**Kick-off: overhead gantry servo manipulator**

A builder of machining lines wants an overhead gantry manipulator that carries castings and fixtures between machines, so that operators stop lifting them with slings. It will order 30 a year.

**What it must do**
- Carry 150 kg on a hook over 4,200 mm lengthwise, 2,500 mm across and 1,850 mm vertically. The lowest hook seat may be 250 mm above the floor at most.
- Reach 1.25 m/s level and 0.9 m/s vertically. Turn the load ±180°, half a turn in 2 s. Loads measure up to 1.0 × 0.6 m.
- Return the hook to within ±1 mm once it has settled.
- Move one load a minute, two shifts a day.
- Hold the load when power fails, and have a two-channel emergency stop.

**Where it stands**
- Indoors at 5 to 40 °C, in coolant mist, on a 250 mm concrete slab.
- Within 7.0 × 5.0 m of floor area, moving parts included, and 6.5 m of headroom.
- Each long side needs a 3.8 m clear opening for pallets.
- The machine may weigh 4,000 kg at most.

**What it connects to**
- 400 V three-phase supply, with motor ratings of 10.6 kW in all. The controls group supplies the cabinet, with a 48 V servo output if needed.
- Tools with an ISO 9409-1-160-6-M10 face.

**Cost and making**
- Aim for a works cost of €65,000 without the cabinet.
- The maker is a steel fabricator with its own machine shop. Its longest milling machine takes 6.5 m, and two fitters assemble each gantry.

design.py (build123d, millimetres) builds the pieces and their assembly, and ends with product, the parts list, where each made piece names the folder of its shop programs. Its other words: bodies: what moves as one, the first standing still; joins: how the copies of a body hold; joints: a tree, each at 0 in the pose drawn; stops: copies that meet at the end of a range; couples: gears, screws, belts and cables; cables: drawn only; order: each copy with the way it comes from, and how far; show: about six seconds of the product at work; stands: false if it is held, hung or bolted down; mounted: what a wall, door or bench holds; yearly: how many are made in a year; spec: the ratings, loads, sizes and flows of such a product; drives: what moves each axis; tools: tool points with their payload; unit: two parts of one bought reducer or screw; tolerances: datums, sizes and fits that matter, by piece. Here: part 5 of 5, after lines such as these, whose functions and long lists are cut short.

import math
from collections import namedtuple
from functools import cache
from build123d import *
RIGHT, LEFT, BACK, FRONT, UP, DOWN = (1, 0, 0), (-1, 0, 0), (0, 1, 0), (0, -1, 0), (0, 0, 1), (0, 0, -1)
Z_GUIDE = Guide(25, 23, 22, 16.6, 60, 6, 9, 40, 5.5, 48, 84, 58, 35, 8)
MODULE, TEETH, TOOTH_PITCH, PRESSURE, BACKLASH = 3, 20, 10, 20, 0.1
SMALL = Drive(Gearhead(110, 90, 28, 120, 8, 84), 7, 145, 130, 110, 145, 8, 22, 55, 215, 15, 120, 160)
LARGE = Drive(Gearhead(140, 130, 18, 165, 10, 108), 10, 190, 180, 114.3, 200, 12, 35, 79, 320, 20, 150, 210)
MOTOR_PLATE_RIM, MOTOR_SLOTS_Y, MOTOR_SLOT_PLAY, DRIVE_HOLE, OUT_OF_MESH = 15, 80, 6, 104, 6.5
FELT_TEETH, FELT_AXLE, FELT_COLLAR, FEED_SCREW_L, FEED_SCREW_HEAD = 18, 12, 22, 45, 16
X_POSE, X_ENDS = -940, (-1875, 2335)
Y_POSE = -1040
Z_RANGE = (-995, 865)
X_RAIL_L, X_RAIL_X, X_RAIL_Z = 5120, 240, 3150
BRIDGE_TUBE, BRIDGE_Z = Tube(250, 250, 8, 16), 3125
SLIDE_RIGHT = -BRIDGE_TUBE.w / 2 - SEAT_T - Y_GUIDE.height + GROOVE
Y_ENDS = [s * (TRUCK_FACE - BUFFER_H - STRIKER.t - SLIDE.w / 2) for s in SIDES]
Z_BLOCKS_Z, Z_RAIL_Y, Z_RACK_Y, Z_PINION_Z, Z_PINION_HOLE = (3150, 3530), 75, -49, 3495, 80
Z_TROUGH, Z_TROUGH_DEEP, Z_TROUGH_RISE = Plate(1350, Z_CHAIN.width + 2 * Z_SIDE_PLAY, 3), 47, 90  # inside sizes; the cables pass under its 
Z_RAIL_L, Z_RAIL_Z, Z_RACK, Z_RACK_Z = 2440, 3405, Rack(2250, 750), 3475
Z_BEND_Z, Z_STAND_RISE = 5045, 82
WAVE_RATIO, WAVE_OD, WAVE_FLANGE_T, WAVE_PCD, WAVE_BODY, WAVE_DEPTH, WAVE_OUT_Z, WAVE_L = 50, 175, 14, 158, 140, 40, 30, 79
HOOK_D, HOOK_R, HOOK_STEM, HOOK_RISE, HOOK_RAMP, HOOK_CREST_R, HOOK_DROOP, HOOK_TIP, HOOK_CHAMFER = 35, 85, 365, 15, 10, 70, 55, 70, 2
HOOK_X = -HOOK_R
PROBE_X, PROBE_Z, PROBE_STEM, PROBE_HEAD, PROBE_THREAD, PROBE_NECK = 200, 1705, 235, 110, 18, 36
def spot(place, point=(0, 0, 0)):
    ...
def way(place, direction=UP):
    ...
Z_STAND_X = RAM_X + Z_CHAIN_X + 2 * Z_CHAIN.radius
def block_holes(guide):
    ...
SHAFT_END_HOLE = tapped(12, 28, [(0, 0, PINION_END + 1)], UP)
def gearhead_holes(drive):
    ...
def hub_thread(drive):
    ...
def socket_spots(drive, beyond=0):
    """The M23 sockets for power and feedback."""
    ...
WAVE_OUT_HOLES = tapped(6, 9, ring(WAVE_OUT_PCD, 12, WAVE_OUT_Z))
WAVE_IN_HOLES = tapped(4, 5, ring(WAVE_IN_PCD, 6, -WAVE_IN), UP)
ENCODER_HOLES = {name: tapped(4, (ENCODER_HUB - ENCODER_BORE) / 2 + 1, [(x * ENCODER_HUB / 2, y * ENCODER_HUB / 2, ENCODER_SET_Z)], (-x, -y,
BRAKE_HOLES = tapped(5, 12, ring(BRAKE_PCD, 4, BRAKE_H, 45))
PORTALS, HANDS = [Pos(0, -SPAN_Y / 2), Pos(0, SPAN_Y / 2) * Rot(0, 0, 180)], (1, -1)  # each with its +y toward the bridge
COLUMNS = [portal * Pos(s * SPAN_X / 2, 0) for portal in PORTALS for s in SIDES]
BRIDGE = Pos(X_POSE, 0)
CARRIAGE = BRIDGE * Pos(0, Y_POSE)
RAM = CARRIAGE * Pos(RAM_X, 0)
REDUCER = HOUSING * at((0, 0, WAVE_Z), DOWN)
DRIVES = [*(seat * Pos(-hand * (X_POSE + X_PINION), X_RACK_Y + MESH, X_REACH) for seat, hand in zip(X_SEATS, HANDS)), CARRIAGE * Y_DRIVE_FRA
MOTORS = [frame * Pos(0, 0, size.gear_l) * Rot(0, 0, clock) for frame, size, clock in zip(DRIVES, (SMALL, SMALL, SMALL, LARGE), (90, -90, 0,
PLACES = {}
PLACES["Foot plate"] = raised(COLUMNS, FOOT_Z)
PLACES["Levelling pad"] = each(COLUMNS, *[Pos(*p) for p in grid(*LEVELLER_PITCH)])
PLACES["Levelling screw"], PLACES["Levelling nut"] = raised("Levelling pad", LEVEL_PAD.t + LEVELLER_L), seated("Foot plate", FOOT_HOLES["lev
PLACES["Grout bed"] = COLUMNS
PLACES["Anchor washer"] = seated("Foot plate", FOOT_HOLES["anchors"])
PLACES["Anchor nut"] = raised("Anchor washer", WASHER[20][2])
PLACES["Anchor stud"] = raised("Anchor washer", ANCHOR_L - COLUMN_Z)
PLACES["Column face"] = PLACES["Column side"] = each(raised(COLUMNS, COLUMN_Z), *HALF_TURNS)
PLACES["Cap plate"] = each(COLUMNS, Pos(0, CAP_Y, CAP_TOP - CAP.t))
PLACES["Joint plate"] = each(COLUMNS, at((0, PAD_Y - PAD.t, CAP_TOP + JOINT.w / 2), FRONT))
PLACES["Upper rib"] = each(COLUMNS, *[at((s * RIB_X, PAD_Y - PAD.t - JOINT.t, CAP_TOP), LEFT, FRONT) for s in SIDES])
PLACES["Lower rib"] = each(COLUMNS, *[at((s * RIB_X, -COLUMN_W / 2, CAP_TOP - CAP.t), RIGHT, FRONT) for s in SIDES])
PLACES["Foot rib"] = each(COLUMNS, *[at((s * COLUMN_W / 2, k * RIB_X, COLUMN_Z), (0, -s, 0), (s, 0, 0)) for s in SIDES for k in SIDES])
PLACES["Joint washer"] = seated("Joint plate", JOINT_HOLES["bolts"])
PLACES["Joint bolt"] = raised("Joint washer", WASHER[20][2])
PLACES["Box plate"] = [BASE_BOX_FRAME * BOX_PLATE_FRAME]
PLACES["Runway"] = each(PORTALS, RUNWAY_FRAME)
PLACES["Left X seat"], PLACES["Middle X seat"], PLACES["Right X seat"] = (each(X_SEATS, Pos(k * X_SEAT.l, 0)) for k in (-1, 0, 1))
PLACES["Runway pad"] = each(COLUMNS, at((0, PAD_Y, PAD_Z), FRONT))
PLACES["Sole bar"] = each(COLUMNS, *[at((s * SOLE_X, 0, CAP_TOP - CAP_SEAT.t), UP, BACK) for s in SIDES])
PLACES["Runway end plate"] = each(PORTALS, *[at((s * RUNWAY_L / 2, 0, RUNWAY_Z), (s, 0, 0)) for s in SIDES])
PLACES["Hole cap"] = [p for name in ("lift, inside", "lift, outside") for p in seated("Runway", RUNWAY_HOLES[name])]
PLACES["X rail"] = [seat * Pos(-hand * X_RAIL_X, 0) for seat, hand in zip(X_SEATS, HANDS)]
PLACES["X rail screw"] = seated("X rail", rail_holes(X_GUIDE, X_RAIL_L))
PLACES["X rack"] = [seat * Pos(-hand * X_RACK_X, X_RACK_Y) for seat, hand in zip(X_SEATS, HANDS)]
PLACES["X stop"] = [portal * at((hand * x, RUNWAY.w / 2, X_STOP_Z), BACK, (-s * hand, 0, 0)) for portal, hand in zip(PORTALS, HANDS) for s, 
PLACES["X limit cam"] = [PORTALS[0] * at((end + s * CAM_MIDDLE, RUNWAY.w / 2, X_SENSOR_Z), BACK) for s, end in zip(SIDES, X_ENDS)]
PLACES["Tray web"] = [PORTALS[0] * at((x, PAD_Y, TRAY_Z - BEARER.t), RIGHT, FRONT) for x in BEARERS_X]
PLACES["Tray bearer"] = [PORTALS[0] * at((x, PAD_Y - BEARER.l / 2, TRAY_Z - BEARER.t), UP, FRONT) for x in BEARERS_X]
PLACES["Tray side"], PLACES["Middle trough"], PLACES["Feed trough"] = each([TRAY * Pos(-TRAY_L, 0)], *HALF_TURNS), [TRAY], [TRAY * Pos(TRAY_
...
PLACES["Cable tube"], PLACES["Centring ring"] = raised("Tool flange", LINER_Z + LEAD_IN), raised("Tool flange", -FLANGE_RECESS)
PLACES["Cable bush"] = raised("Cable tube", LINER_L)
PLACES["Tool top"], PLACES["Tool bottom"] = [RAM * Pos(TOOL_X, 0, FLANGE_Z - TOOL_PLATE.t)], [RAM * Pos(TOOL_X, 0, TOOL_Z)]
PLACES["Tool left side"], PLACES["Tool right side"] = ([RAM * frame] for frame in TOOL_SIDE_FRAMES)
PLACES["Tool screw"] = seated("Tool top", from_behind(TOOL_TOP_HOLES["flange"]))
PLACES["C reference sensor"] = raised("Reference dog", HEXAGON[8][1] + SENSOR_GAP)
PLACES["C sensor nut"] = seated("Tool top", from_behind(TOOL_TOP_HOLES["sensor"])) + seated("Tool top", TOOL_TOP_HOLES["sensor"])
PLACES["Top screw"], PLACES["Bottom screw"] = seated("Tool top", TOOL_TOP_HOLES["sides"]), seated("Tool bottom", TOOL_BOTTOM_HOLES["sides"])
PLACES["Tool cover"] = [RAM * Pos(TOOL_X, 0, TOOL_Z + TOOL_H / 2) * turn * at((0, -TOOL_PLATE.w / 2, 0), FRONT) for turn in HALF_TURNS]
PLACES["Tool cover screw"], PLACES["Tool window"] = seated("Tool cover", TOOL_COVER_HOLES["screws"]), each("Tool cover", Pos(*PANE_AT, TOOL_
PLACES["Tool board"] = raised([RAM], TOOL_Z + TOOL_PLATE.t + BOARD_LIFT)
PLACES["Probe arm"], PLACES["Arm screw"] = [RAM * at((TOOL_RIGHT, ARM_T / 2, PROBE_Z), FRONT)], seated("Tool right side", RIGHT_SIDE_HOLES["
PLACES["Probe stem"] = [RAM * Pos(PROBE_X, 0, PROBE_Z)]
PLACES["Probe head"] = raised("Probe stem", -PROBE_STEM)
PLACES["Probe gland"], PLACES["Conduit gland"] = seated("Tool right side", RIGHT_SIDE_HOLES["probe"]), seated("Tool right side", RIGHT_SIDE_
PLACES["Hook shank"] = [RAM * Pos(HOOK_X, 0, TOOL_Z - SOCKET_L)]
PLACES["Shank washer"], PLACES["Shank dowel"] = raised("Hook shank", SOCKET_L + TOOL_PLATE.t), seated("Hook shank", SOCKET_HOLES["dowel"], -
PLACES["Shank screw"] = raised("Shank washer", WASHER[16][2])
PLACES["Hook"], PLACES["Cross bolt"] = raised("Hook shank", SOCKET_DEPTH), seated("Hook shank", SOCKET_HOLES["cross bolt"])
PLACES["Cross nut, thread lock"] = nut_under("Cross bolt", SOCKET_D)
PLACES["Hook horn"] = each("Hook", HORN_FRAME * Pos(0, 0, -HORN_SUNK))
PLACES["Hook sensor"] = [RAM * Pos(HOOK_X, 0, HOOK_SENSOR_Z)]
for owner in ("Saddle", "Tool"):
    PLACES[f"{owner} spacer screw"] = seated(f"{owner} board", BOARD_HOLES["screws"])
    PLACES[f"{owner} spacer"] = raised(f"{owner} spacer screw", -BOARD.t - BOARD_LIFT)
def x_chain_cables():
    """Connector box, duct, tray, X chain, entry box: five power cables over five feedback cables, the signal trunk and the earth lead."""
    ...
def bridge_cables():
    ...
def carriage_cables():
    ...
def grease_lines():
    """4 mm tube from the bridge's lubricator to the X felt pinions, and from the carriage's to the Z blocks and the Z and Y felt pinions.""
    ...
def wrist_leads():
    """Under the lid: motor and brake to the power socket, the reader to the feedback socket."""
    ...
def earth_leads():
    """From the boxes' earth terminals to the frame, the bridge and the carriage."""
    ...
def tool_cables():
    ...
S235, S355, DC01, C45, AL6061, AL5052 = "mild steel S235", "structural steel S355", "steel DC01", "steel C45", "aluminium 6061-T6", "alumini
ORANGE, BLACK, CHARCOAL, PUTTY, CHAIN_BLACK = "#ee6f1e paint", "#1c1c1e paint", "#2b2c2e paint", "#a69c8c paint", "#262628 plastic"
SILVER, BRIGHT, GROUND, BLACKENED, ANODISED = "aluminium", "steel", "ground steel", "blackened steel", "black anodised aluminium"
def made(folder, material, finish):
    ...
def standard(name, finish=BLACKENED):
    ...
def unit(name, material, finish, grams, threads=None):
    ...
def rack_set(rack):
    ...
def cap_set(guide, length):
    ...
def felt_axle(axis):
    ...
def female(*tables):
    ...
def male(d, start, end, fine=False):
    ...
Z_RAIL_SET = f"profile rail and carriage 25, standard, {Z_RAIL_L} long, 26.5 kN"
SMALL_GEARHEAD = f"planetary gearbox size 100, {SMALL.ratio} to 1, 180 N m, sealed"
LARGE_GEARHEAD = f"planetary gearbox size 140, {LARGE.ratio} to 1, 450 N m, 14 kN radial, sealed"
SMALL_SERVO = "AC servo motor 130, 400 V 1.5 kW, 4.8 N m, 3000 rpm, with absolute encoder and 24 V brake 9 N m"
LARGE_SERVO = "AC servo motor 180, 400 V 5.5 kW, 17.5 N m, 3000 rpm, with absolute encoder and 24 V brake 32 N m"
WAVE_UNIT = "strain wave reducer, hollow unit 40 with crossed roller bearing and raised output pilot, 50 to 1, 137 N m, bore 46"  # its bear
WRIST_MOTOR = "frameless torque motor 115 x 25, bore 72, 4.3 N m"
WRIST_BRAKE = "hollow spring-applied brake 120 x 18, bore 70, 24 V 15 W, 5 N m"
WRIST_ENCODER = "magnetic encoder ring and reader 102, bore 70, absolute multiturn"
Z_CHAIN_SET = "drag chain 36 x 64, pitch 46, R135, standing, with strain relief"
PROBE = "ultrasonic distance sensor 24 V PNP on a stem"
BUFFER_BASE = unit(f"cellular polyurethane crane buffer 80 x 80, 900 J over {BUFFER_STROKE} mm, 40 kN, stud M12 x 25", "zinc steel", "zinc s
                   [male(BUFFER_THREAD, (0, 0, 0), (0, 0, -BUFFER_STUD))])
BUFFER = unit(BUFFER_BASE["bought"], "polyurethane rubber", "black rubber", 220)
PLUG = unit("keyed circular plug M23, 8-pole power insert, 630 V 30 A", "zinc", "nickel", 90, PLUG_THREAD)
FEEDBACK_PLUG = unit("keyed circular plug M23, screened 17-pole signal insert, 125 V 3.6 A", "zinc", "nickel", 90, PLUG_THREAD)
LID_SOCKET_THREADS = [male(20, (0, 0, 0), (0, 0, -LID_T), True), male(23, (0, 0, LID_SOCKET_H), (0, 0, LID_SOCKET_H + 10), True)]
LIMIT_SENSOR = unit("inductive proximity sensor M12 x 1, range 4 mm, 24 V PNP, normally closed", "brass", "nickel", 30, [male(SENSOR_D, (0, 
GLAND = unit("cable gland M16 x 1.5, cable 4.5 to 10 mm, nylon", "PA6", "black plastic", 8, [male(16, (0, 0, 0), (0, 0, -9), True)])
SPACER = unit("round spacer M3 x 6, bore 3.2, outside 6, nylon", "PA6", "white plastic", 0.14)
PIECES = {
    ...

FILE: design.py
    "Y drag chain": unit("drag chain 45 x 110, pitch 56, R143, 34 links, with strain relief", "PA6-GF30", CHAIN_BLACK, 2800),
    "Y chain anchor": unit("end bracket for drag chain 45 x 110", "PA6-GF30", CHAIN_BLACK, 18),
    "Y anchor screw": standard("ISO4762 M6x16"),
    "Y anchor nut": standard("ISO4032 M6"),
    "Saddle plate": made("saddle_plate", AL6061, ANODISED),
    "Drive shelf": made("drive_shelf", AL6061, ANODISED),
    "Shelf screw": standard("ISO4762 M10x40"),
    "Yoke cheek": made("yoke_cheek", AL6061, ANODISED),
    "Cheek screw": standard("ISO4762 M10x40"),
    "Stop bar": made("stop_bar", AL6061, ANODISED),
    "Stop bar screw": standard("ISO4762 M10x90"),
    "Stop bar dowel": standard("ISO2338 10x40"),
    "Chain deck": made("chain_deck", S355, BLACK),
    "Deck screw": standard("ISO4762 M8x35"),
    "Deck tow screw": standard("ISO4762 M6x12"),
    "Guide foot": made("guide_foot", S235, BLACK),
    "Guide brace": made("guide_brace", S235, BLACK),
    "Guide trough": made("guide_trough", S235, BLACK),
    "Guide screw": standard("ISO4762 M6x16"),
    "Guide post": made("guide_post", S355, BLACK),
    "Post fender": unit("rubber fender ring for 30 mm tube", "rubber", "black rubber", 42),
    "Post cap": unit("rubber end cap for 30 mm tube", "rubber", "black rubber", 5),
    "Saddle cover": made("saddle_cover", DC01, CHARCOAL),
    "Cover top": made("cover_top", DC01, CHARCOAL),
    "Skirt": made("skirt", DC01, CHARCOAL),
    "Cover screw, thread lock": standard("ISO4762 M6x12"),
    "Saddle board": made("junction_board", "FR4", "green"),
    "Saddle spacer": SPACER,
    "Saddle spacer screw": standard("ISO4762 M3x16"),
    "Saddle gland": GLAND,
    "Z rail": unit(Z_RAIL_SET, "bearing steel", GROUND, 7800),
    "Z rail screw": standard("ISO4762 M6x25"),
    "Z rail caps": cap_set(Z_GUIDE, Z_RAIL_L),
    "Z block": unit(Z_RAIL_SET, "bearing steel", GROUND, 510, female(block_holes(Z_GUIDE))),
    "Z rack": rack_set(Z_RACK),
    "Z rack screw": standard("ISO4762 M8x30"),
    "Z rack pin": standard("ISO2338 8x40"),
    "Z felt axle": felt_axle("Z"),
    "Z felt pinion": unit(felt_axle("Z")["bought"], "felt", "#8a8478 plastic", 30),
    "Z buffer base": BUFFER_BASE,
    "Z buffer": BUFFER,
    "Z limit sensor": LIMIT_SENSOR,
    "Z limit nut": standard("ISO4035 M12x1", "nickel"),
    "Z block screw": standard("ISO4762 M6x25"),
    "Z drag chain run": unit(Z_CHAIN_SET, "PA6-GF30", CHAIN_BLACK, 900),
    "Z drag chain arch": unit(Z_CHAIN_SET, "PA6-GF30", CHAIN_BLACK, 1500),
    "Ram tube": made("ram_tube", S355, ORANGE),
    "Z rack seat": made("z_rack_seat", S235, BRIGHT),
    "Z rail seat": made("z_rail_seat", S235, BRIGHT),
    "Ram end plate": made("ram_end_plate", S235, BLACK),
    "Ram cap": made("ram_cap", S235, ORANGE),
    "Chain hanger": made("chain_hanger", S235, BLACK),
    "Hanger screw": standard("ISO4762 M8x12"),
    "Z chain anchor": unit("end bracket for drag chain 36 x 64", "PA6-GF30", CHAIN_BLACK, 15),
    "Z anchor screw": standard("ISO4762 M6x10"),
    "Ram cable clamp": unit("twin cable clamp with unequal bores and rubber inserts, for cables of 8 to 15 and 6 to 8 mm", "PA6", "black plastic", 9),
    "Ram clamp screw": standard("ISO4762 M5x25"),
    "Lifting bail": made("lifting_bail", S235, BLACK),
    "Stop lug": made("stop_lug", S235, BLACK),
    "Limit flag": made("limit_flag", S235, ORANGE),
    "Hatch": made("hatch", DC01, "#6b2230 paint"),
    "Hatch screw, thread lock": standard("ISO4762 M5x10"),
    "Drive plate": made("drive_plate", S235, BLACKENED),
    "Gearhead": unit(SMALL_GEARHEAD, "steel", "#55585c paint", 4600, female(*gearhead_holes(SMALL).values())),
    "Gearhead output": unit(SMALL_GEARHEAD, "alloy steel", GROUND, 2000, female(SHAFT_END_HOLE)),
    "Gearhead input": unit(SMALL_GEARHEAD, "alloy steel", GROUND, 700, female(hub_thread(SMALL))),
    "Hub screw": standard("ISO4762 M5x16"),
    "Servo motor": unit(SMALL_SERVO, "aluminium", BLACK, 5600, [male(23, a, b, True) for a, b in zip(socket_spots(SMALL), socket_spots(SMALL, 10))]),
    "Servo rotor": unit(SMALL_SERVO, "steel", GROUND, 2900),
    "Flange screw": standard("ISO4762 M8x30"),
    "Pilot screw": standard("ISO4762 M8x20"),
    "Slot washer": standard("ISO7089 M10"),
    "Slot screw": standard("ISO4762 M10x35"),
    "Z drive plate": made("z_drive_plate", S235, BLACKENED),
    "Z gearhead": unit(LARGE_GEARHEAD, "steel", "#55585c paint", 6800, female(*gearhead_holes(LARGE).values())),
    "Z gearhead output": unit(LARGE_GEARHEAD, "alloy steel", GROUND, 2000, female(SHAFT_END_HOLE)),
    "Z gearhead input": unit(LARGE_GEARHEAD, "alloy steel", GROUND, 1300, female(hub_thread(LARGE))),
    "Z hub screw": standard("ISO4762 M5x16"),
    "Z servo motor": unit(LARGE_SERVO, "aluminium", BLACK, 13500, [male(23, a, b, True) for a, b in zip(socket_spots(LARGE), socket_spots(LARGE, 10))]),
    "Z servo rotor": unit(LARGE_SERVO, "steel", GROUND, 7500),
    "Z flange screw": standard("ISO4762 M12x35"),
    "Z pilot screw": standard("ISO4762 M10x25"),
    "Z slot washer": standard("ISO7089 M10"),
    "Z slot screw": standard("ISO4762 M10x50"),
    "Pinion": unit("helical pinion, module 3, 20 teeth, bore 32, case-hardened and ground", "case-hardening steel 16MnCr5", GROUND, 780),
    "Pinion key": unit("parallel key DIN6885 A 10 x 8 x 50, steel C45", "steel C45", "steel", 30),
    "Pinion retainer": made("pinion_retainer", C45, BLACKENED),
    "End bolt, thread lock": standard("ISO4017 M12x30"),
    "Jack bar": made("jack_bar", S235, BLACKENED),
    "Jack bar screw": standard("ISO4762 M8x40"),
    "Jack screw": standard("ISO4017 M8x45"),
    "Jack nut": standard("ISO4032 M8"),
    "Cable plug": PLUG,
    "Feedback plug": FEEDBACK_PLUG,
    "Feed screw": unit("hollow screw M8 x 45 with push-in port for 4 mm tube", "steel", "zinc steel", 26, [male(8, (0, 0, 0), (0, 0, -FEED_SCREW_L))]),
    "Lubricator": unit("self-contained lubricator, 250 cm3 of fluid grease, six metered outlets", "PA6-GF30", "black plastic", 1300),
    "Lubricator screw": standard("ISO4762 M6x16"),
    "Wrist housing": made("wrist_housing", AL6061, SILVER),
    "Wrist screw": standard("ISO4762 M12x150"),
    "Wrist dowel": standard("ISO2338 8x24"),
    "Wrist reducer": unit(WAVE_UNIT, "alloy steel", "grey steel", 3060),
    "Wrist reducer output": unit(WAVE_UNIT, "bearing steel", GROUND, 900, female(WAVE_OUT_HOLES)),
    "Wrist reducer input": unit(WAVE_UNIT, "alloy steel", GROUND, 400, female(WAVE_IN_HOLES)),
    "Reducer screw": standard("ISO4762 M6x30"),
    "Wrist stator": unit(WRIST_MOTOR, "laminated silicon steel", "steel", 255),
    "Wrist windings": unit(WRIST_MOTOR, "copper, potted", "copper", 255),
    "Wrist rotor": unit(WRIST_MOTOR, "steel ring with neodymium magnets", "nickel", 177),
    "Rotor shaft": made("rotor_shaft", C45, BLACKENED),
    "Shaft screw, thread lock": standard("ISO4762 M4x10"),
    "Encoder ring": unit(WRIST_ENCODER, "steel", BLACKENED, 520, female(*ENCODER_HOLES.values())),
    "Encoder reader": unit(WRIST_ENCODER, "zinc", "zinc", 32),
    "Set screw, thread lock": standard("ISO4026 M4x8"),
    "Reader screw": standard("ISO4762 M3x16"),
    "Wrist brake": unit(WRIST_BRAKE, "steel", "zinc steel", 800, female(BRAKE_HOLES)),
    "Wrist brake disc": unit(WRIST_BRAKE, "steel", "grey steel", 110),
    "Brake screw": standard("ISO4762 M5x20"),
    "Wrist lid": made("wrist_lid", AL6061, SILVER),
    "Lid screw": standard("ISO4762 M4x16"),
    "Lid socket": unit("keyed panel socket M23 with M20 x 1.5 stem, 8-pole power insert, 630 V 30 A, IP67", "zinc", "nickel", 55, LID_SOCKET_THREADS),
    "Lid feedback socket": unit("keyed panel socket M23 with M20 x 1.5 stem, screened 17-pole signal insert, 125 V 3.6 A, IP67", "zinc", "nickel", 55, LID_SOCKET_THREADS),
    "Wrist plug": PLUG,
    "Wrist feedback plug": FEEDBACK_PLUG,
    "Reference dog": standard("ISO4017 M8x16"),
    "Tool flange": made("tool_flange", C45, BLACKENED),
    "Output screw": standard("ISO4762 M6x20"),
    "Cable tube": made("cable_tube", AL6061, SILVER),
    "V-ring": unit("V-ring VA 35, NBR", "rubber NBR", "black rubber", 3),
    "Cable bush": unit("slit rubber cable bush for a 31 mm bore and an 8 mm cable", "rubber NBR", "black rubber", 18),
    "Centring ring": made("centring_ring", C45, BLACKENED),
    "Tool dowel": standard("ISO2338 10x24"),
    "Tool top": made("tool_top", AL6061, ANODISED),
    "Tool screw": standard("ISO4762 M10x35"),
    "C reference sensor": LIMIT_SENSOR,
    "C sensor nut": standard("ISO4035 M12x1", "nickel"),
    "Tool left side": made("tool_left_side", AL6061, ANODISED),
    "Tool right side": made("tool_right_side", AL6061, ANODISED),
    "Top screw": standard("ISO4762 M8x35"),
    "Tool bottom": made("tool_bottom", AL6061, ANODISED),
    "Bottom screw": standard("ISO4762 M8x35"),
    "Tool cover": made("tool_cover", AL5052, "#44464d paint"),
    "Tool cover screw": standard("ISO4762 M6x12"),
    "Tool window": made("tool_window", "acrylic", "#8d979e plastic"),
    "Tool board": made("junction_board", "FR4", "green"),
    "Tool spacer": SPACER,
    "Tool spacer screw": standard("ISO4762 M3x16"),
    "Probe arm": made("probe_arm", S235, BLACK),
    "Arm screw": standard("ISO4762 M8x30"),
    "Probe stem": unit(PROBE, "stainless steel", "grey steel", 450, [male(PROBE_THREAD, (0, 0, 0), (0, 0, PROBE_NECK), True)]),
    "Probe head": unit(PROBE, "PBT-GF30", "black plastic", 200),
    "Probe gland": GLAND,
    "Conduit gland": unit("conduit gland M20 x 1.5, nylon", "PA6", "black plastic", 14, [male(20, (0, 0, 0), (0, 0, -9), True)]),
    "Hook shank": made("hook_shank", C45, BLACKENED),
    "Shank washer": standard("ISO7089 M16"),
    "Shank screw": standard("ISO4762 M16x45"),
    "Shank dowel": standard("ISO2338 6x20"),
    "Hook": made("hook", S355, BLACK),
    "Hook horn": made("hook_horn", S355, BLACK),
    "Cross bolt": standard("ISO4762 M10x80"),
    "Cross nut, thread lock": standard("ISO4032 M10"),
    "Hook sensor": unit(f"photoelectric sensor 24 V PNP in a clip for {HOOK_D} mm bar", "PBT-GF30", "black plastic", 90),
}


def copies(*names):
    return [f"{name}-{k + 1}" for name in names for k in range(len(PLACES[name]))]


def share(k, parts, *names):
    """The k-th of so many equal shares of each piece's copies: those of one column, one runway or one drive."""
    return [copy for name in names for count in [len(PLACES[name]) // parts] for copy in copies(name)[k * count:(k + 1) * count]]


def of_drive(k, *names):
    """The copies in drive k: front X, rear X, Y, Z."""
    return [copy for name in names for copy in (share(k, 4, name) if f"Z {name.lower()}" not in PLACES else share(k, 3, name) if k < 3 else copies(f"Z {name.lower()}"))]


def place_of(copy):
    name, _, number = copy.rpartition("-")
    return PLACES[name][int(number) - 1]


DRIVE_NAMES, DRIVE_BODIES = ("X front", "X rear", "Y", "Z"), ("bridge", "bridge", "carriage", "carriage")
DRIVE_FIXED = ("Drive plate", "Gearhead", "Servo motor", "Flange screw", "Pilot screw", "Slot washer", "Slot screw", "Jack bar", "Jack bar screw", "Jack screw", "Jack nut", *MOTOR_PLUGS, "Feed screw")
EARTH_POINT, PUMP = ("Earth washer", "Earth lug", "Earth screw"), ("Lubricator", "Lubricator screw")
RAILS, RAIL_CAPS, RACKS, RACK_PIN_COPIES, FELT_AXLES, FELT_PINIONS = (copies(*[f"{axis} {name}" for axis in "XYZ"]) for name in ("rail", "rail caps", "rack", "rack pin", "felt axle", "felt pinion"))
BODIES = {
    "frame": copies("Foot plate"),

    "bridge": copies("Bridge beam", "X block", "X block screw", "Truck plate", "Datum pin", "X striker", "X striker screw", "X limit sensor", "X limit nut", "X felt axle", "Bridge flange",
                     "Bridge shim", "Bridge washer", "Bridge bolt", "Bridge dowel", "Y rail", "Y rail seat", "Y rail screw", "Y rail caps", "Y rack seat", "Y rack", "Y rack screw",
                     "Y rack pin", "Y limit cam", "Y buffer", "Y buffer base", "Tow post", "Tow arm", "X drag chain", "X tow screw", "Tray stub", "Y tray", "Y feed tray",
                     "Y tray screw, thread lock", "Y chain anchor", "Y anchor screw", "Y anchor nut", "Entry terminal box", "Entry box screw", "Bridge terminal box", "Box screw",
                     "Cable clamp", "Cable clamp screw") + share(1, 4, *EARTH_POINT) + share(0, 2, *PUMP) + of_drive(0, *DRIVE_FIXED) + of_drive(1, *DRIVE_FIXED),
    "carriage": copies("Saddle plate", "Y block", "Y block screw", "Z block", "Z block screw", "Drive shelf", "Shelf screw", "Y striker", "Y striker screw", "Yoke cheek", "Cheek screw",
                       "Stop bar", "Stop bar screw", "Stop bar dowel", "Y limit sensor", "Y limit nut", "Z limit sensor", "Z limit nut", "Y felt axle", "Z felt axle", "Chain deck",
                       "Guide foot", "Guide brace", "Guide trough", "Guide screw",
                       "Deck screw", "Guide post", "Post fender", "Post cap", "Y drag chain", "Z drag chain run", "Deck tow screw", "Saddle cover", "Cover top", "Skirt",
                       "Cover screw, thread lock", "Saddle board", "Saddle spacer", "Saddle spacer screw",
                       "Saddle gland") + share(2, 4, *EARTH_POINT) + share(1, 2, *PUMP) + of_drive(2, *DRIVE_FIXED) + of_drive(3, *DRIVE_FIXED),
    "ram": copies("Ram tube", "Z rack seat", "Z rail seat", "Z rail", "Z rail screw", "Z rail caps", "Z rack", "Z rack screw", "Z rack pin", "Ram end plate", "Ram cap", "Lifting bail",
                  "Chain hanger", "Hanger screw", "Z chain anchor", "Z anchor screw", "Ram cable clamp", "Ram clamp screw", "Stop lug", "Z buffer", "Z buffer base", "Limit flag",
                  "Hatch", "Hatch screw, thread lock", "Wrist housing", "Wrist screw", "Wrist dowel", "Wrist reducer", "Reducer screw", "Wrist stator", "Wrist windings",
                  "Encoder reader", "Reader screw", "Wrist brake", "Brake screw", "Wrist lid", "Lid screw", "Lid socket", "Lid feedback socket",
                  "Wrist plug", "Wrist feedback plug", "Reference dog") + share(3, 4, *EARTH_POINT),
    "tool": copies("Tool flange", "Wrist reducer output", "Output screw", "Cable tube", "V-ring", "Cable bush", "Centring ring", "Tool dowel", "Tool top", "Tool screw",
                   "C reference sensor", "C sensor nut", "Tool left side", "Tool right side", "Top screw", "Tool bottom", "Bottom screw", "Tool cover", "Tool cover screw",
                   "Tool window", "Tool board", "Tool spacer", "Tool spacer screw", "Probe arm", "Arm screw", "Probe stem", "Probe head", "Probe gland", "Conduit gland",
                   "Hook shank", "Shank washer", "Shank screw", "Shank dowel", "Hook", "Hook horn", "Cross bolt", "Cross nut, thread lock", "Hook sensor"),
    "C rotor": copies("Rotor shaft", "Wrist rotor", "Wrist reducer input", "Shaft screw, thread lock", "Encoder ring", "Set screw, thread lock", "Wrist brake disc"),
    **{f"{name} felt": [felt] for name, felt in zip(DRIVE_NAMES, FELT_PINIONS)},
    **{f"{name} pinion": of_drive(k, "Gearhead output", "Pinion", "Pinion key", "Pinion retainer", "End bolt, thread lock") for k, name in enumerate(DRIVE_NAMES)},
    **{f"{name} rotor": of_drive(k, "Servo rotor", "Gearhead input", "Hub screw") for k, name in enumerate(DRIVE_NAMES)},
    "chain arch": copies("Z drag chain arch"),
}
RUNWAYS, RUNWAY_SEATS = copies("Runway"), ("Left X seat", "Middle X seat", "Right X seat")


def seat_of(pin):
    """The length of seat that a rack's pin is driven into."""
    seats = copies(*RUNWAY_SEATS) if pin.startswith("X") else copies(f"{pin[0]} rack seat")
    return min(seats, key=lambda seat: (place_of(seat).position - place_of(pin).position).length)


def welds():
    """MAG fillet and corner welds; the seats are stitched on from both sides."""
    for k in range(4):
        foot, cap, joint = share(k, 4, "Foot plate", "Cap plate", "Joint plate")
        faces, sides = share(k, 4, "Column face"), share(k, 4, "Column side")
        yield from ((face, side) for face in faces for side in sides)
        yield from ((wall, end) for wall in faces + sides for end in (foot, cap))
        yield joint, cap
        yield from ((rib, other) for rib in share(k, 4, "Upper rib") for other in (joint, cap))
        yield from ((rib, other) for rib in share(k, 4, "Lower rib") for other in (faces[0], cap))
        yield from ((rib, other) for n, rib in enumerate(share(k, 4, "Foot rib")) for other in (sides[n // 2], foot))
    for k, runway in enumerate(RUNWAYS):
        yield from ((copy, runway) for copy in share(k, 2, *RUNWAY_SEATS, "Runway pad", "Sole bar", "Runway end plate", "X stop"))
    yield from zip(copies("Tray bearer"), copies("Tray web"))
    for base, names in (("Runway-1", ["Tray web", "X limit cam"]), ("Column side-4", ["Box plate"]), ("Cable duct-1", ["Duct flange"]),
                        ("Bridge beam-1", ["Bridge flange", "Y rail seat", "Y rack seat", "Y limit cam", "Tow post", "Tray stub"]), ("Tow post-1", ["Tow arm"]),
                        ("Guide foot-1", ["Guide brace", "Guide post"]), ("Guide trough-1", ["Guide brace"]),
                        ("Saddle cover-1", ["Cover top"]), ("Ram cap-1", ["Lifting bail"]), ("Hook-1", ["Hook horn"]),
                        ("Ram tube-1", ["Z rack seat", "Z rail seat", "Ram end plate", "Ram cap", "Stop lug", "Limit flag"])):
        yield from ((copy, base) for copy in copies(*names))


JOINS = [*([a, b, "weld"] for a, b in welds()),
         *([cap, RUNWAYS[k // 2 % 2], "snap"] for k, cap in enumerate(copies("Hole cap"))),
         *([dowel, f"Bridge flange-{k // 2 + 1}", "press"] for k, dowel in enumerate(copies("Bridge dowel"))),
         *([dowel, "Wrist housing-1", "press"] for dowel in copies("Wrist dowel")),
         *([pin, f"Truck plate-{k // 4 + 1}", "press"] for k, pin in enumerate(copies("Datum pin"))),
         *([dowel, cheek, "press"] for dowel, cheek in zip(copies("Stop bar dowel"), copies("Yoke cheek"))),
         *([pin, seat_of(pin), "press"] for pin in RACK_PIN_COPIES),
         *([caps, rail, "press"] for caps, rail in zip(RAIL_CAPS, RAILS)),
         *([rubber, "Cable tube-1", "press"] for rubber in copies("V-ring", "Cable bush")),
         *([copy, bed, "glue"] for k, bed in enumerate(copies("Grout bed")) for copy in share(k, 4, "Foot plate", "Levelling pad")),
         *([body, base, "glue"] for axis in "XYZ" for body, base in zip(copies(f"{axis} buffer"), copies(f"{axis} buffer base"))),  # as they are sold
         ["Tool dowel-1", "Tool flange-1", "press"], ["Shank dowel-1", "Hook shank-1", "press"], ["Hook-1", "Hook shank-1", "press"],
         *([rubber, "Guide post-1", "press"] for rubber in copies("Post fender", "Post cap")),
         ["Wrist stator-1", "Wrist housing-1", "glue"], ["Wrist rotor-1", "Rotor shaft-1", "glue"], ["Cable tube-1", "Tool flange-1", "glue"],
         *([pane, cover, "glue"] for pane, cover in zip(copies("Tool window"), copies("Tool cover"))),
         *([*of_drive(k, "Gearhead input", "Servo rotor"), "clamp"] for k in range(4)),
         ["Hook sensor-1", "Hook-1", "snap"]]  # its sprung clip is drawn as it sits on the bar


# ---------------------------------------------------------------- order of assembly
# Screws on the moving links are tightened by torque, with medium thread lock; the earth screws go in dry.
def put(some, side=None, travel=60):
    return [{"put": some, **({"from": side, "travel": travel} if side else {})}]


def fit(some, travel=60, direction=UP):
    """Copies that go in along their own z: a step for each piece and direction."""
    steps = {}
    for copy in some:
        steps.setdefault((copy.rpartition("-")[0], way(place_of(copy), direction)), []).append(copy)
    return [step for (_, side), same in steps.items() for step in put(same, side, travel)]


def group(name, steps, side, travel):
    return [{"group": name, "steps": steps}, *put([f"@{name}"], side, travel)]


def reach_in(some, *moves):
    """Copies that come round a corner; moves: direction and length, from their place outward."""
    return [{"put": some, "path": [[length * v for v in direction] for direction, length in moves]}]


def buffer_steps(axis, sides):
    return [step for base, buffer, side in zip(copies(f"{axis} buffer base"), copies(f"{axis} buffer"), sides)
            for step in reach_in([base, buffer], (way(place_of(base)), 40), (side, 300))]


def sensor_steps(axis):
    return fit(copies(f"{axis} limit sensor") + share(0, 2, f"{axis} limit nut"), 70) + fit(share(1, 2, f"{axis} limit nut"), 30)


def column_steps(k):
    faces, sides = share(k, 4, "Column face"), share(k, 4, "Column side")
    return (put(share(k, 4, "Foot plate")) + put(sides, UP) + fit(faces, 60, FRONT) + put(share(k, 4, "Cap plate"), UP) + put(share(k, 4, "Joint plate"), UP)
            + fit(share(k, 4, "Upper rib", "Lower rib", "Foot rib"), 120, RIGHT) + (fit(copies("Box plate")) if k == 1 else []) + fit(share(k, 4, "Levelling nut", "Levelling screw")))


def runway_steps(k):
    brackets = fit(copies("Tray web"), 60, RIGHT) + fit(copies("Tray bearer", "X limit cam")) if k == 0 else []
    return (put([RUNWAYS[k]]) + fit(share(k, 2, *RUNWAY_SEATS)) + put(share(k, 2, "Sole bar"), DOWN) + fit(share(k, 2, "Runway pad", "Runway end plate", "X stop")) + brackets
            + fit(share(k, 2, "X rail", "X rail screw", "X rail caps", "X rack", "X rack screw", "X rack pin")))


def drive_steps(k):
    """The felt pinion goes in first, through the drive's hole. The drive is built on the bench, pushed in clear of the rack, jacked into mesh and clamped."""
    out, away, name = way(DRIVES[k]), way(DRIVES[k], BACK), f"{DRIVE_NAMES[k]} drive"
    bench = (put(of_drive(k, "Gearhead", "Gearhead output", "Gearhead input")) + fit(of_drive(k, "Drive plate"), 120, DOWN) + fit(of_drive(k, "Pilot screw", "Pinion key"), 30)
             + fit(of_drive(k, "Pinion"), 80, DOWN) + fit(of_drive(k, "Pinion retainer", "End bolt, thread lock"))
             + put(of_drive(k, "Servo motor", "Servo rotor"), out, 100) + fit(of_drive(k, "Flange screw", "Hub screw"), 110))
    apart = spot(FELTS[k].inverse() * DRIVES[k])[0]
    return (reach_in([FELT_AXLES[k], FELT_PINIONS[k]], (away, OUT_OF_MESH), (way(DRIVES[k], RIGHT), apart), (out, 150)) + fit(of_drive(k, "Feed screw"))
            + [{"group": name, "steps": bench}] + reach_in([f"@{name}"], (away, OUT_OF_MESH), (out, 150))
            + fit(of_drive(k, "Slot washer", "Slot screw", "Jack nut", "Jack screw", *MOTOR_PLUGS), 50))


def frame_steps():
    steps = put(copies("Anchor stud", "Levelling pad"))
    for k in range(4):
        steps += group(f"column {k + 1}", column_steps(k), UP, 100)
    for name in ("Anchor washer", "Anchor nut"):
        for k in range(8):
            steps += reach_in(share(k, 8, name), (UP, 60), (way(COLUMNS[k // 2], (LEFT, RIGHT)[k % 2]), 800))
    for k, name in enumerate(("front runway", "rear runway")):
        steps += group(name, runway_steps(k), UP, 320)
    steps += fit(copies("Joint washer", "Joint bolt", "Hole cap")) + buffer_steps("X", (BACK, BACK, FRONT, FRONT))
    return steps + [{"put": copies("Grout bed"), "in_place": "poured"}]


def bridge_steps():
    steps = put(copies("X block"), LEFT, 2400)
    for k, name in enumerate(("front truck", "rear truck")):
        steps += group(name, put(share(k, 2, "Truck plate")) + (sensor_steps("X") if k == 0 else []) + fit(share(k, 2, "Datum pin", "X striker", "X striker screw")), way(PORTALS[k], BACK), 100)
    beam = (put(copies("Bridge beam")) + fit(copies("Bridge flange", "Y rail seat", "Y rack seat", "Y limit cam", "Tow post")) + put(copies("Tow arm", "Tray stub"), UP)
            + fit(copies("Y rail", "Y rail screw", "Y rail caps", "Y rack", "Y rack screw", "Y rack pin")) + put(copies("Y block"), FRONT, 800)
            + fit(copies("Entry terminal box", "Entry box screw", "Bridge terminal box", "Box screw", "Cable clamp", "Cable clamp screw") + share(0, 2, *PUMP), 35))
    return (steps + fit(copies("X block screw")) + group("bridge beam", beam, UP, 600) + put(copies("Bridge shim"), DOWN, 400)
            + fit(copies("Bridge washer", "Bridge bolt", "Bridge dowel")) + buffer_steps("Y", (LEFT, LEFT)) + fit(share(0, 2, "Jack bar", "Jack bar screw")) + drive_steps(0) + drive_steps(1))


def carriage_steps():
    """The Z chain and its cables are made fast to the hanger above the ram, and go down into it together."""
    saddle = (put(copies("Saddle plate")) + sensor_steps("Y") + put(copies("Z block", "Yoke cheek"), LEFT) + fit(copies("Z block screw", "Cheek screw", "Stop bar dowel"))
              + sensor_steps("Z") + put(copies("Drive shelf"), RIGHT)
              + fit(copies("Shelf screw", "Y striker", "Y striker screw", "Saddle gland", "Saddle spacer", "Saddle board", "Saddle spacer screw") + share(1, 2, *PUMP)))
    ram = (put(copies("Ram tube")) + put(copies("Ram end plate"), DOWN) + fit(copies("Ram cap", "Lifting bail", "Z rack seat", "Z rail seat", "Limit flag")) + put(copies("Stop lug"), LEFT)
           + fit(copies("Z rail", "Z rail screw", "Z rail caps", "Z rack", "Z rack screw", "Z rack pin")) + buffer_steps("Z", (LEFT, LEFT)))
    guide = (put(copies("Guide foot")) + fit(copies("Guide post")) + put(copies("Guide brace"), UP) + put(copies("Guide trough"), RIGHT)
             + fit(copies("Post fender", "Post cap"), 300))
    deck = (put(copies("Chain deck")) + fit(copies("Z drag chain run") + share(1, 2, "Deck tow screw"), 30)
            + group("chain guide", guide, UP, Z_TROUGH.l) + fit(copies("Guide screw"), 30))
    hanger = put(copies("Chain hanger")) + fit(copies("Z chain anchor", "Z anchor screw", "Ram cable clamp", "Ram clamp screw"))
    return (group("saddle", saddle, LEFT, 350) + fit(copies("Y block screw")) + group("ram tube", ram, DOWN, 1900)
            + fit(copies("Stop bar", "Stop bar screw"), 100) + fit(share(1, 2, "Jack bar", "Jack bar screw")) + drive_steps(2) + drive_steps(3)
            + group("deck", deck, UP, 60) + fit(copies("Deck screw"), 40)
            + [{"group": "hanger", "steps": hanger}] + put(["@hanger", *copies("Z drag chain arch")], UP, 900) + fit(copies("Hanger screw")))


def wrist_steps():
    """The wrist is shut on the bench: its lid goes on with flange sealant, once the leads under it are plugged."""
    rotor = put(copies("Rotor shaft")) + fit(copies("Wrist rotor", "Encoder ring", "Set screw, thread lock"), 80)
    lid = put(copies("Wrist lid")) + put(copies("Wrist brake", "Wrist brake disc"), DOWN) + fit(copies("Brake screw", "Lid socket", "Lid feedback socket"))
    wrist = (put(copies("Wrist housing")) + put(copies("Wrist stator", "Wrist windings"), UP, 100) + put(copies("Wrist reducer", "Wrist reducer output", "Wrist reducer input"), DOWN, 80)
             + fit(copies("Reducer screw")) + group("wrist rotor", rotor, UP, 110) + fit(copies("Shaft screw, thread lock", "Encoder reader", "Reader screw"), 110)
             + group("lid", lid, UP, 60) + fit(copies("Lid screw")) + group("output", put(copies("Tool flange")) + fit(copies("Cable tube")), DOWN, 200)
             + fit(copies("Output screw", "V-ring", "Cable bush", "Tool dowel", "Wrist dowel", "Reference dog")))
    head = (put(copies("Tool right side")) + put(copies("Probe arm"), RIGHT) + fit(copies("Arm screw", "Probe gland", "Conduit gland")) + put(copies("Tool top"), UP)
            + fit(copies("C reference sensor", "C sensor nut")) + put(copies("Tool left side"), DOWN) + fit(copies("Top screw", "Centring ring")))
    hook = (put(copies("Hook")) + fit(copies("Hook horn"))
            + fit(copies("Hook shank", "Cross bolt", "Cross nut, thread lock", "Shank dowel", "Tool bottom", "Shank washer", "Shank screw", "Tool spacer", "Tool board", "Tool spacer screw"), 80))
    return (group("wrist", wrist, DOWN, 60) + fit(copies("Wrist screw"), 170) + fit(share(3, 4, *EARTH_POINT), 220)
            + [step for plug in copies("Wrist feedback plug", "Wrist plug") for step in reach_in([plug], (UP, 45), (FRONT, 220))]
            + group("tool head", head, DOWN, 60) + fit(copies("Tool screw")) + group("hook", hook, DOWN, 60)
            + fit(copies("Bottom screw")) + put(copies("Probe stem", "Probe head"), DOWN) + put(copies("Hook sensor"), LEFT)
            + fit(copies("Tool cover", "Tool window", "Tool cover screw", "Hatch", "Hatch screw, thread lock")))


def cabling_steps():
    duct = put(copies("Cable duct")) + put(["Duct flange-1"], DOWN) + put(["Duct flange-2"], UP)
    return (reach_in(copies("Y tray", "Y feed tray"), (UP, 2), (RIGHT, 400)) + fit(copies("Y tray screw, thread lock"), 30)
            + reach_in(copies("Y drag chain"), (UP, 8), (FRONT, 2400)) + fit(copies("Y chain anchor", "Y anchor screw", "Y anchor nut"))
            + put(copies("Connector box", "Emergency stop button"), RIGHT) + fit(copies("Connector box screw")) + group("duct", duct, UP, 60)
            + fit(copies("Tray side", "Middle trough", "Feed trough", "Tray screw", "Duct screw", "Duct nut"))
            + fit(copies("X drag chain"), 160) + fit(copies("X tow screw", "X chain anchor", "X anchor screw", "X anchor nut"), 80)
            + fit(share(0, 2, "Deck tow screw") + [copy for name in EARTH_POINT for copy in copies(name)[:3]], 30)
            + put(copies("Skirt"), DOWN) + group("cover", put(copies("Saddle cover")) + fit(copies("Cover top")), LEFT, 400) + fit(copies("Cover screw, thread lock"), 30))


# ---------------------------------------------------------------- axes
X_RANGE, Y_RANGE = [end - X_POSE for end in X_ENDS], [end - Y_POSE for end in Y_ENDS]
AXES = [("X", RIGHT), ("X", RIGHT), ("Y", BACK), ("Z", DOWN)]  # the way each pinion rolls along its rack
ROLLING = [-360 / TOOTH_PITCH * Vector(way(frame, RIGHT)).dot(Vector(along)) for frame, (_, along) in zip(DRIVES, AXES)]  # degrees a mm, times the teeth
TOOL_POINT = spot(PLACES["Hook"][0], (-HOOK_X, 0, HOOK_D / 2 - HOOK_STEM - HOOK_R))

product = {
    "name": "Overhead gantry servo manipulator robot",
    "yearly": 30,
    "pieces": PIECES,
    "bodies": BODIES,
    "joins": JOINS,
    "joints": [
        {"name": "X", "type": "slide", "on": "frame", "moves": "bridge", "at": spot(BRIDGE, (0, 0, X_RAIL_Z)), "axis": RIGHT, "range": X_RANGE},
        {"name": "Y", "type": "slide", "on": "bridge", "moves": "carriage", "at": spot(CARRIAGE, (SLIDE_RIGHT, 0, BRIDGE_Z)), "axis": BACK, "range": Y_RANGE},
        {"name": "Z", "type": "slide", "on": "carriage", "moves": "ram", "at": spot(RAM, (0, 0, sum(Z_BLOCKS_Z) / 2)), "axis": UP, "range": Z_RANGE},
        # C has no hard stop: the controller keeps it to the twist that the tool's cable bears, its brake holds it without power, and a sensor marks its zero.
        {"name": "C", "type": "hinge", "on": "ram", "moves": "tool", "at": spot(REDUCER), "axis": UP, "range": [-180, 180]},
        {"name": "C rotor", "type": "hinge", "on": "ram", "moves": "C rotor", "at": spot(REDUCER), "axis": UP},
        *({"name": f"{name} {part}", "type": "hinge", "on": body, "moves": f"{name} {part}", "at": spot(frames[k]), "axis": way(frames[k])}
          for k, (name, body) in enumerate(zip(DRIVE_NAMES, DRIVE_BODIES)) for part, frames in (("pinion", DRIVES), ("rotor", MOTORS), ("felt", FELTS))),
        {"name": "chain arch", "type": "slide", "on": "carriage", "moves": "chain arch", "at": spot(CARRIAGE, (Z_STAND_X, 0, Z_BEND_Z)), "axis": UP, "range": [end / 2 for end in Z_RANGE]},
    ],
    # Both trucks meet their buffers together; only the front pairs are named
    "stops": [{"joint": "X", "at": X_RANGE[0], "between": ["X striker-1", "X buffer-1"]}, {"joint": "X", "at": X_RANGE[1], "between": ["X striker-2", "X buffer-2"]},
              {"joint": "Y", "at": Y_RANGE[0], "between": ["Y striker-1", "Y buffer-1"]}, {"joint": "Y", "at": Y_RANGE[1], "between": ["Y striker-2", "Y buffer-2"]},
              {"joint": "Z", "at": Z_RANGE[0], "between": ["Z buffer-1", "Stop bar-1"]}, {"joint": "Z", "at": Z_RANGE[1], "between": ["Z buffer-2", "Stop bar-1"]}],

    "couples": [
        *({"follows": f"{name} {part}", "drive": AXES[k][0], "ratio": ROLLING[k] / teeth, "between": [wheels[k], RACKS[k]]}
          for k, name in enumerate(DRIVE_NAMES) for part, teeth, wheels in (("pinion", TEETH, copies("Pinion")), ("felt", FELT_TEETH, FELT_PINIONS))),
        *({"follows": f"{name} rotor", "drive": f"{name} pinion", "ratio": (LARGE if name == "Z" else SMALL).ratio, "between": of_drive(k, "Gearhead input", "Gearhead output"), "unit": True}
          for k, name in enumerate(DRIVE_NAMES)),
        {"follows": "C rotor", "drive": "C", "ratio": -WAVE_RATIO, "between": ["Wrist reducer input-1", "Wrist reducer output-1"], "unit": True},
        {"follows": "chain arch", "drive": "Z", "ratio": 0.5, "between": ["Z drag chain arch-1", "Z chain anchor-1"]},  # a chain that is bolted to deck and ram lifts its arch by half the stroke
    ],
    # The drives' current limits set the peaks: 286 N m at the Z gearhead, 30 A in the wrist. Ram and rated load take two thirds of Z's rated force.
    # The controller ramps X at 2.5, Y and Z at 3 m/s2 at most: the rated load then tilts the wrist's bearing by 490 N m, and by 690 N m when the brakes stop X and Y.
    # X has two synchronised motors of 1000 N each, one on each truck; "by" names only the front one
    "drives": [{"joint": "X", "by": of_drive(0, "Servo motor", "Servo rotor"), "rated": 2000, "peak": 5900, "speed": 1425, "brake": True},
               {"joint": "Y", "by": of_drive(2, "Servo motor", "Servo rotor"), "rated": 1000, "peak": 2950, "speed": 1425, "brake": True},
               {"joint": "Z", "by": of_drive(3, "Servo motor", "Servo rotor"), "rated": 5220, "peak": 9000, "speed": 1000, "brake": True},
               {"joint": "C", "by": ["Wrist stator-1", "Wrist rotor-1"], "rated": 137, "peak": 290, "speed": 150, "brake": True}],
    "tools": [{"on": "Hook-1", "at": TOOL_POINT, "payload_kg": 150}],
    # The control cabinet holds the main switch, a breaker for each drive and each motor's overload trip
    # Supply rails, all from that cabinet through the connector box:
    #   400 V AC servo outputs: X front, X rear and Y 4 A (12 A peak) on 4 x 1.5 mm2, Z 12 A (21 A peak) on 4 x 2.5 mm2; M23 plugs of 30 A
    #   48 V servo output: C 15 A (30 A peak) on 4 x 2.5 mm2
    #   24 V DC brakes: 5 x 1 A from the brake relays, on a screened pair in each power cable
    #   24 V DC sensors: 0.5 A on the signal trunk, fused in the cabinet and on each junction board; 5 V DC encoders: 0.2 A from each drive
    # The fourth core of each power cable is its protective earth: it runs over the boxes' earth terminals to the motor's case.
    # Frame, bridge, carriage and ram each have an earth screw of their own, on a green-yellow lead of 10 mm2.
    # Each motor, with its brake, and each encoder has a cable of its own to its drive:
    #   X front, X rear: duct, X chain, entry box, conduit, bridge box. Y, Z: on through the Y chain. C: on through the Z chain and the ram.
    # The connector box has a power socket for each motor with its brake, and a signal socket for each encoder, for the trunk and for the stop button.
    # The X limit sensors end in the bridge box, the Y and Z limit sensors on the saddle board, probe, hook and C reference sensor on the tool board;
    #   the trunk takes them all to the cabinet. The stop button's two contacts open the safety relay: the drives ramp down, all five brakes close, torque goes off.
    # Each linear axis has two sensors in one lane. The leading one meets the cam 500 mm (Y 380, Z 250) before the buffer, which is more than the brakes need from full speed;
    #   from there the safety relay watches the slowing ramp. The trailing one meets it at the buffer, 5 mm past the working stroke: with both on the cam, the relay opens.
    #   If all that fails, a buffer takes the axis at full speed and rated load: X 770 J a side at most, Y 580 J, Z 800 J.
    # For work on the Z drive the ram is lowered onto its buffer, which carries it with the hook clear of the floor.
    # Left out are the boxes' grommets, the cable ties, the plugs on the boards and the runs inside the two conduits
    "cables": [*x_chain_cables(), *bridge_cables(), *carriage_cables(), *wrist_leads(), *tool_cables(), *earth_leads(), *grease_lines()],
    # Each weldment is stress-relieved, milled, tapped and painted between its last weld and its first screw; the steps run straight on
    "order": frame_steps() + bridge_steps() + carriage_steps() + wrist_steps() + cabling_steps(),
    "show": [{"move": {"Z": -550}, "seconds": 1.1}, {"move": {"Z": 400}, "seconds": 1.5}, {"move": {"X": 2150, "Y": 1400, "C": 180}, "seconds": 2.4},
             {"move": {"Z": -550}, "seconds": 1.5}, {"move": {"X": 0, "Y": 0, "Z": 0, "C": 0}, "seconds": 2.4}],
    "stands": False,
    "mounted": copies("Anchor stud", "Grout bed"),
    "tolerances": {"together": [["Truck plate", "Bridge flange"]]},  # their pin holes are reamed at assembly, as are those of the racks
    # The power is the sum of the five motors' ratings.
    "spec": {"grams": 3050000, "volts": 400, "watts": 10600},
}
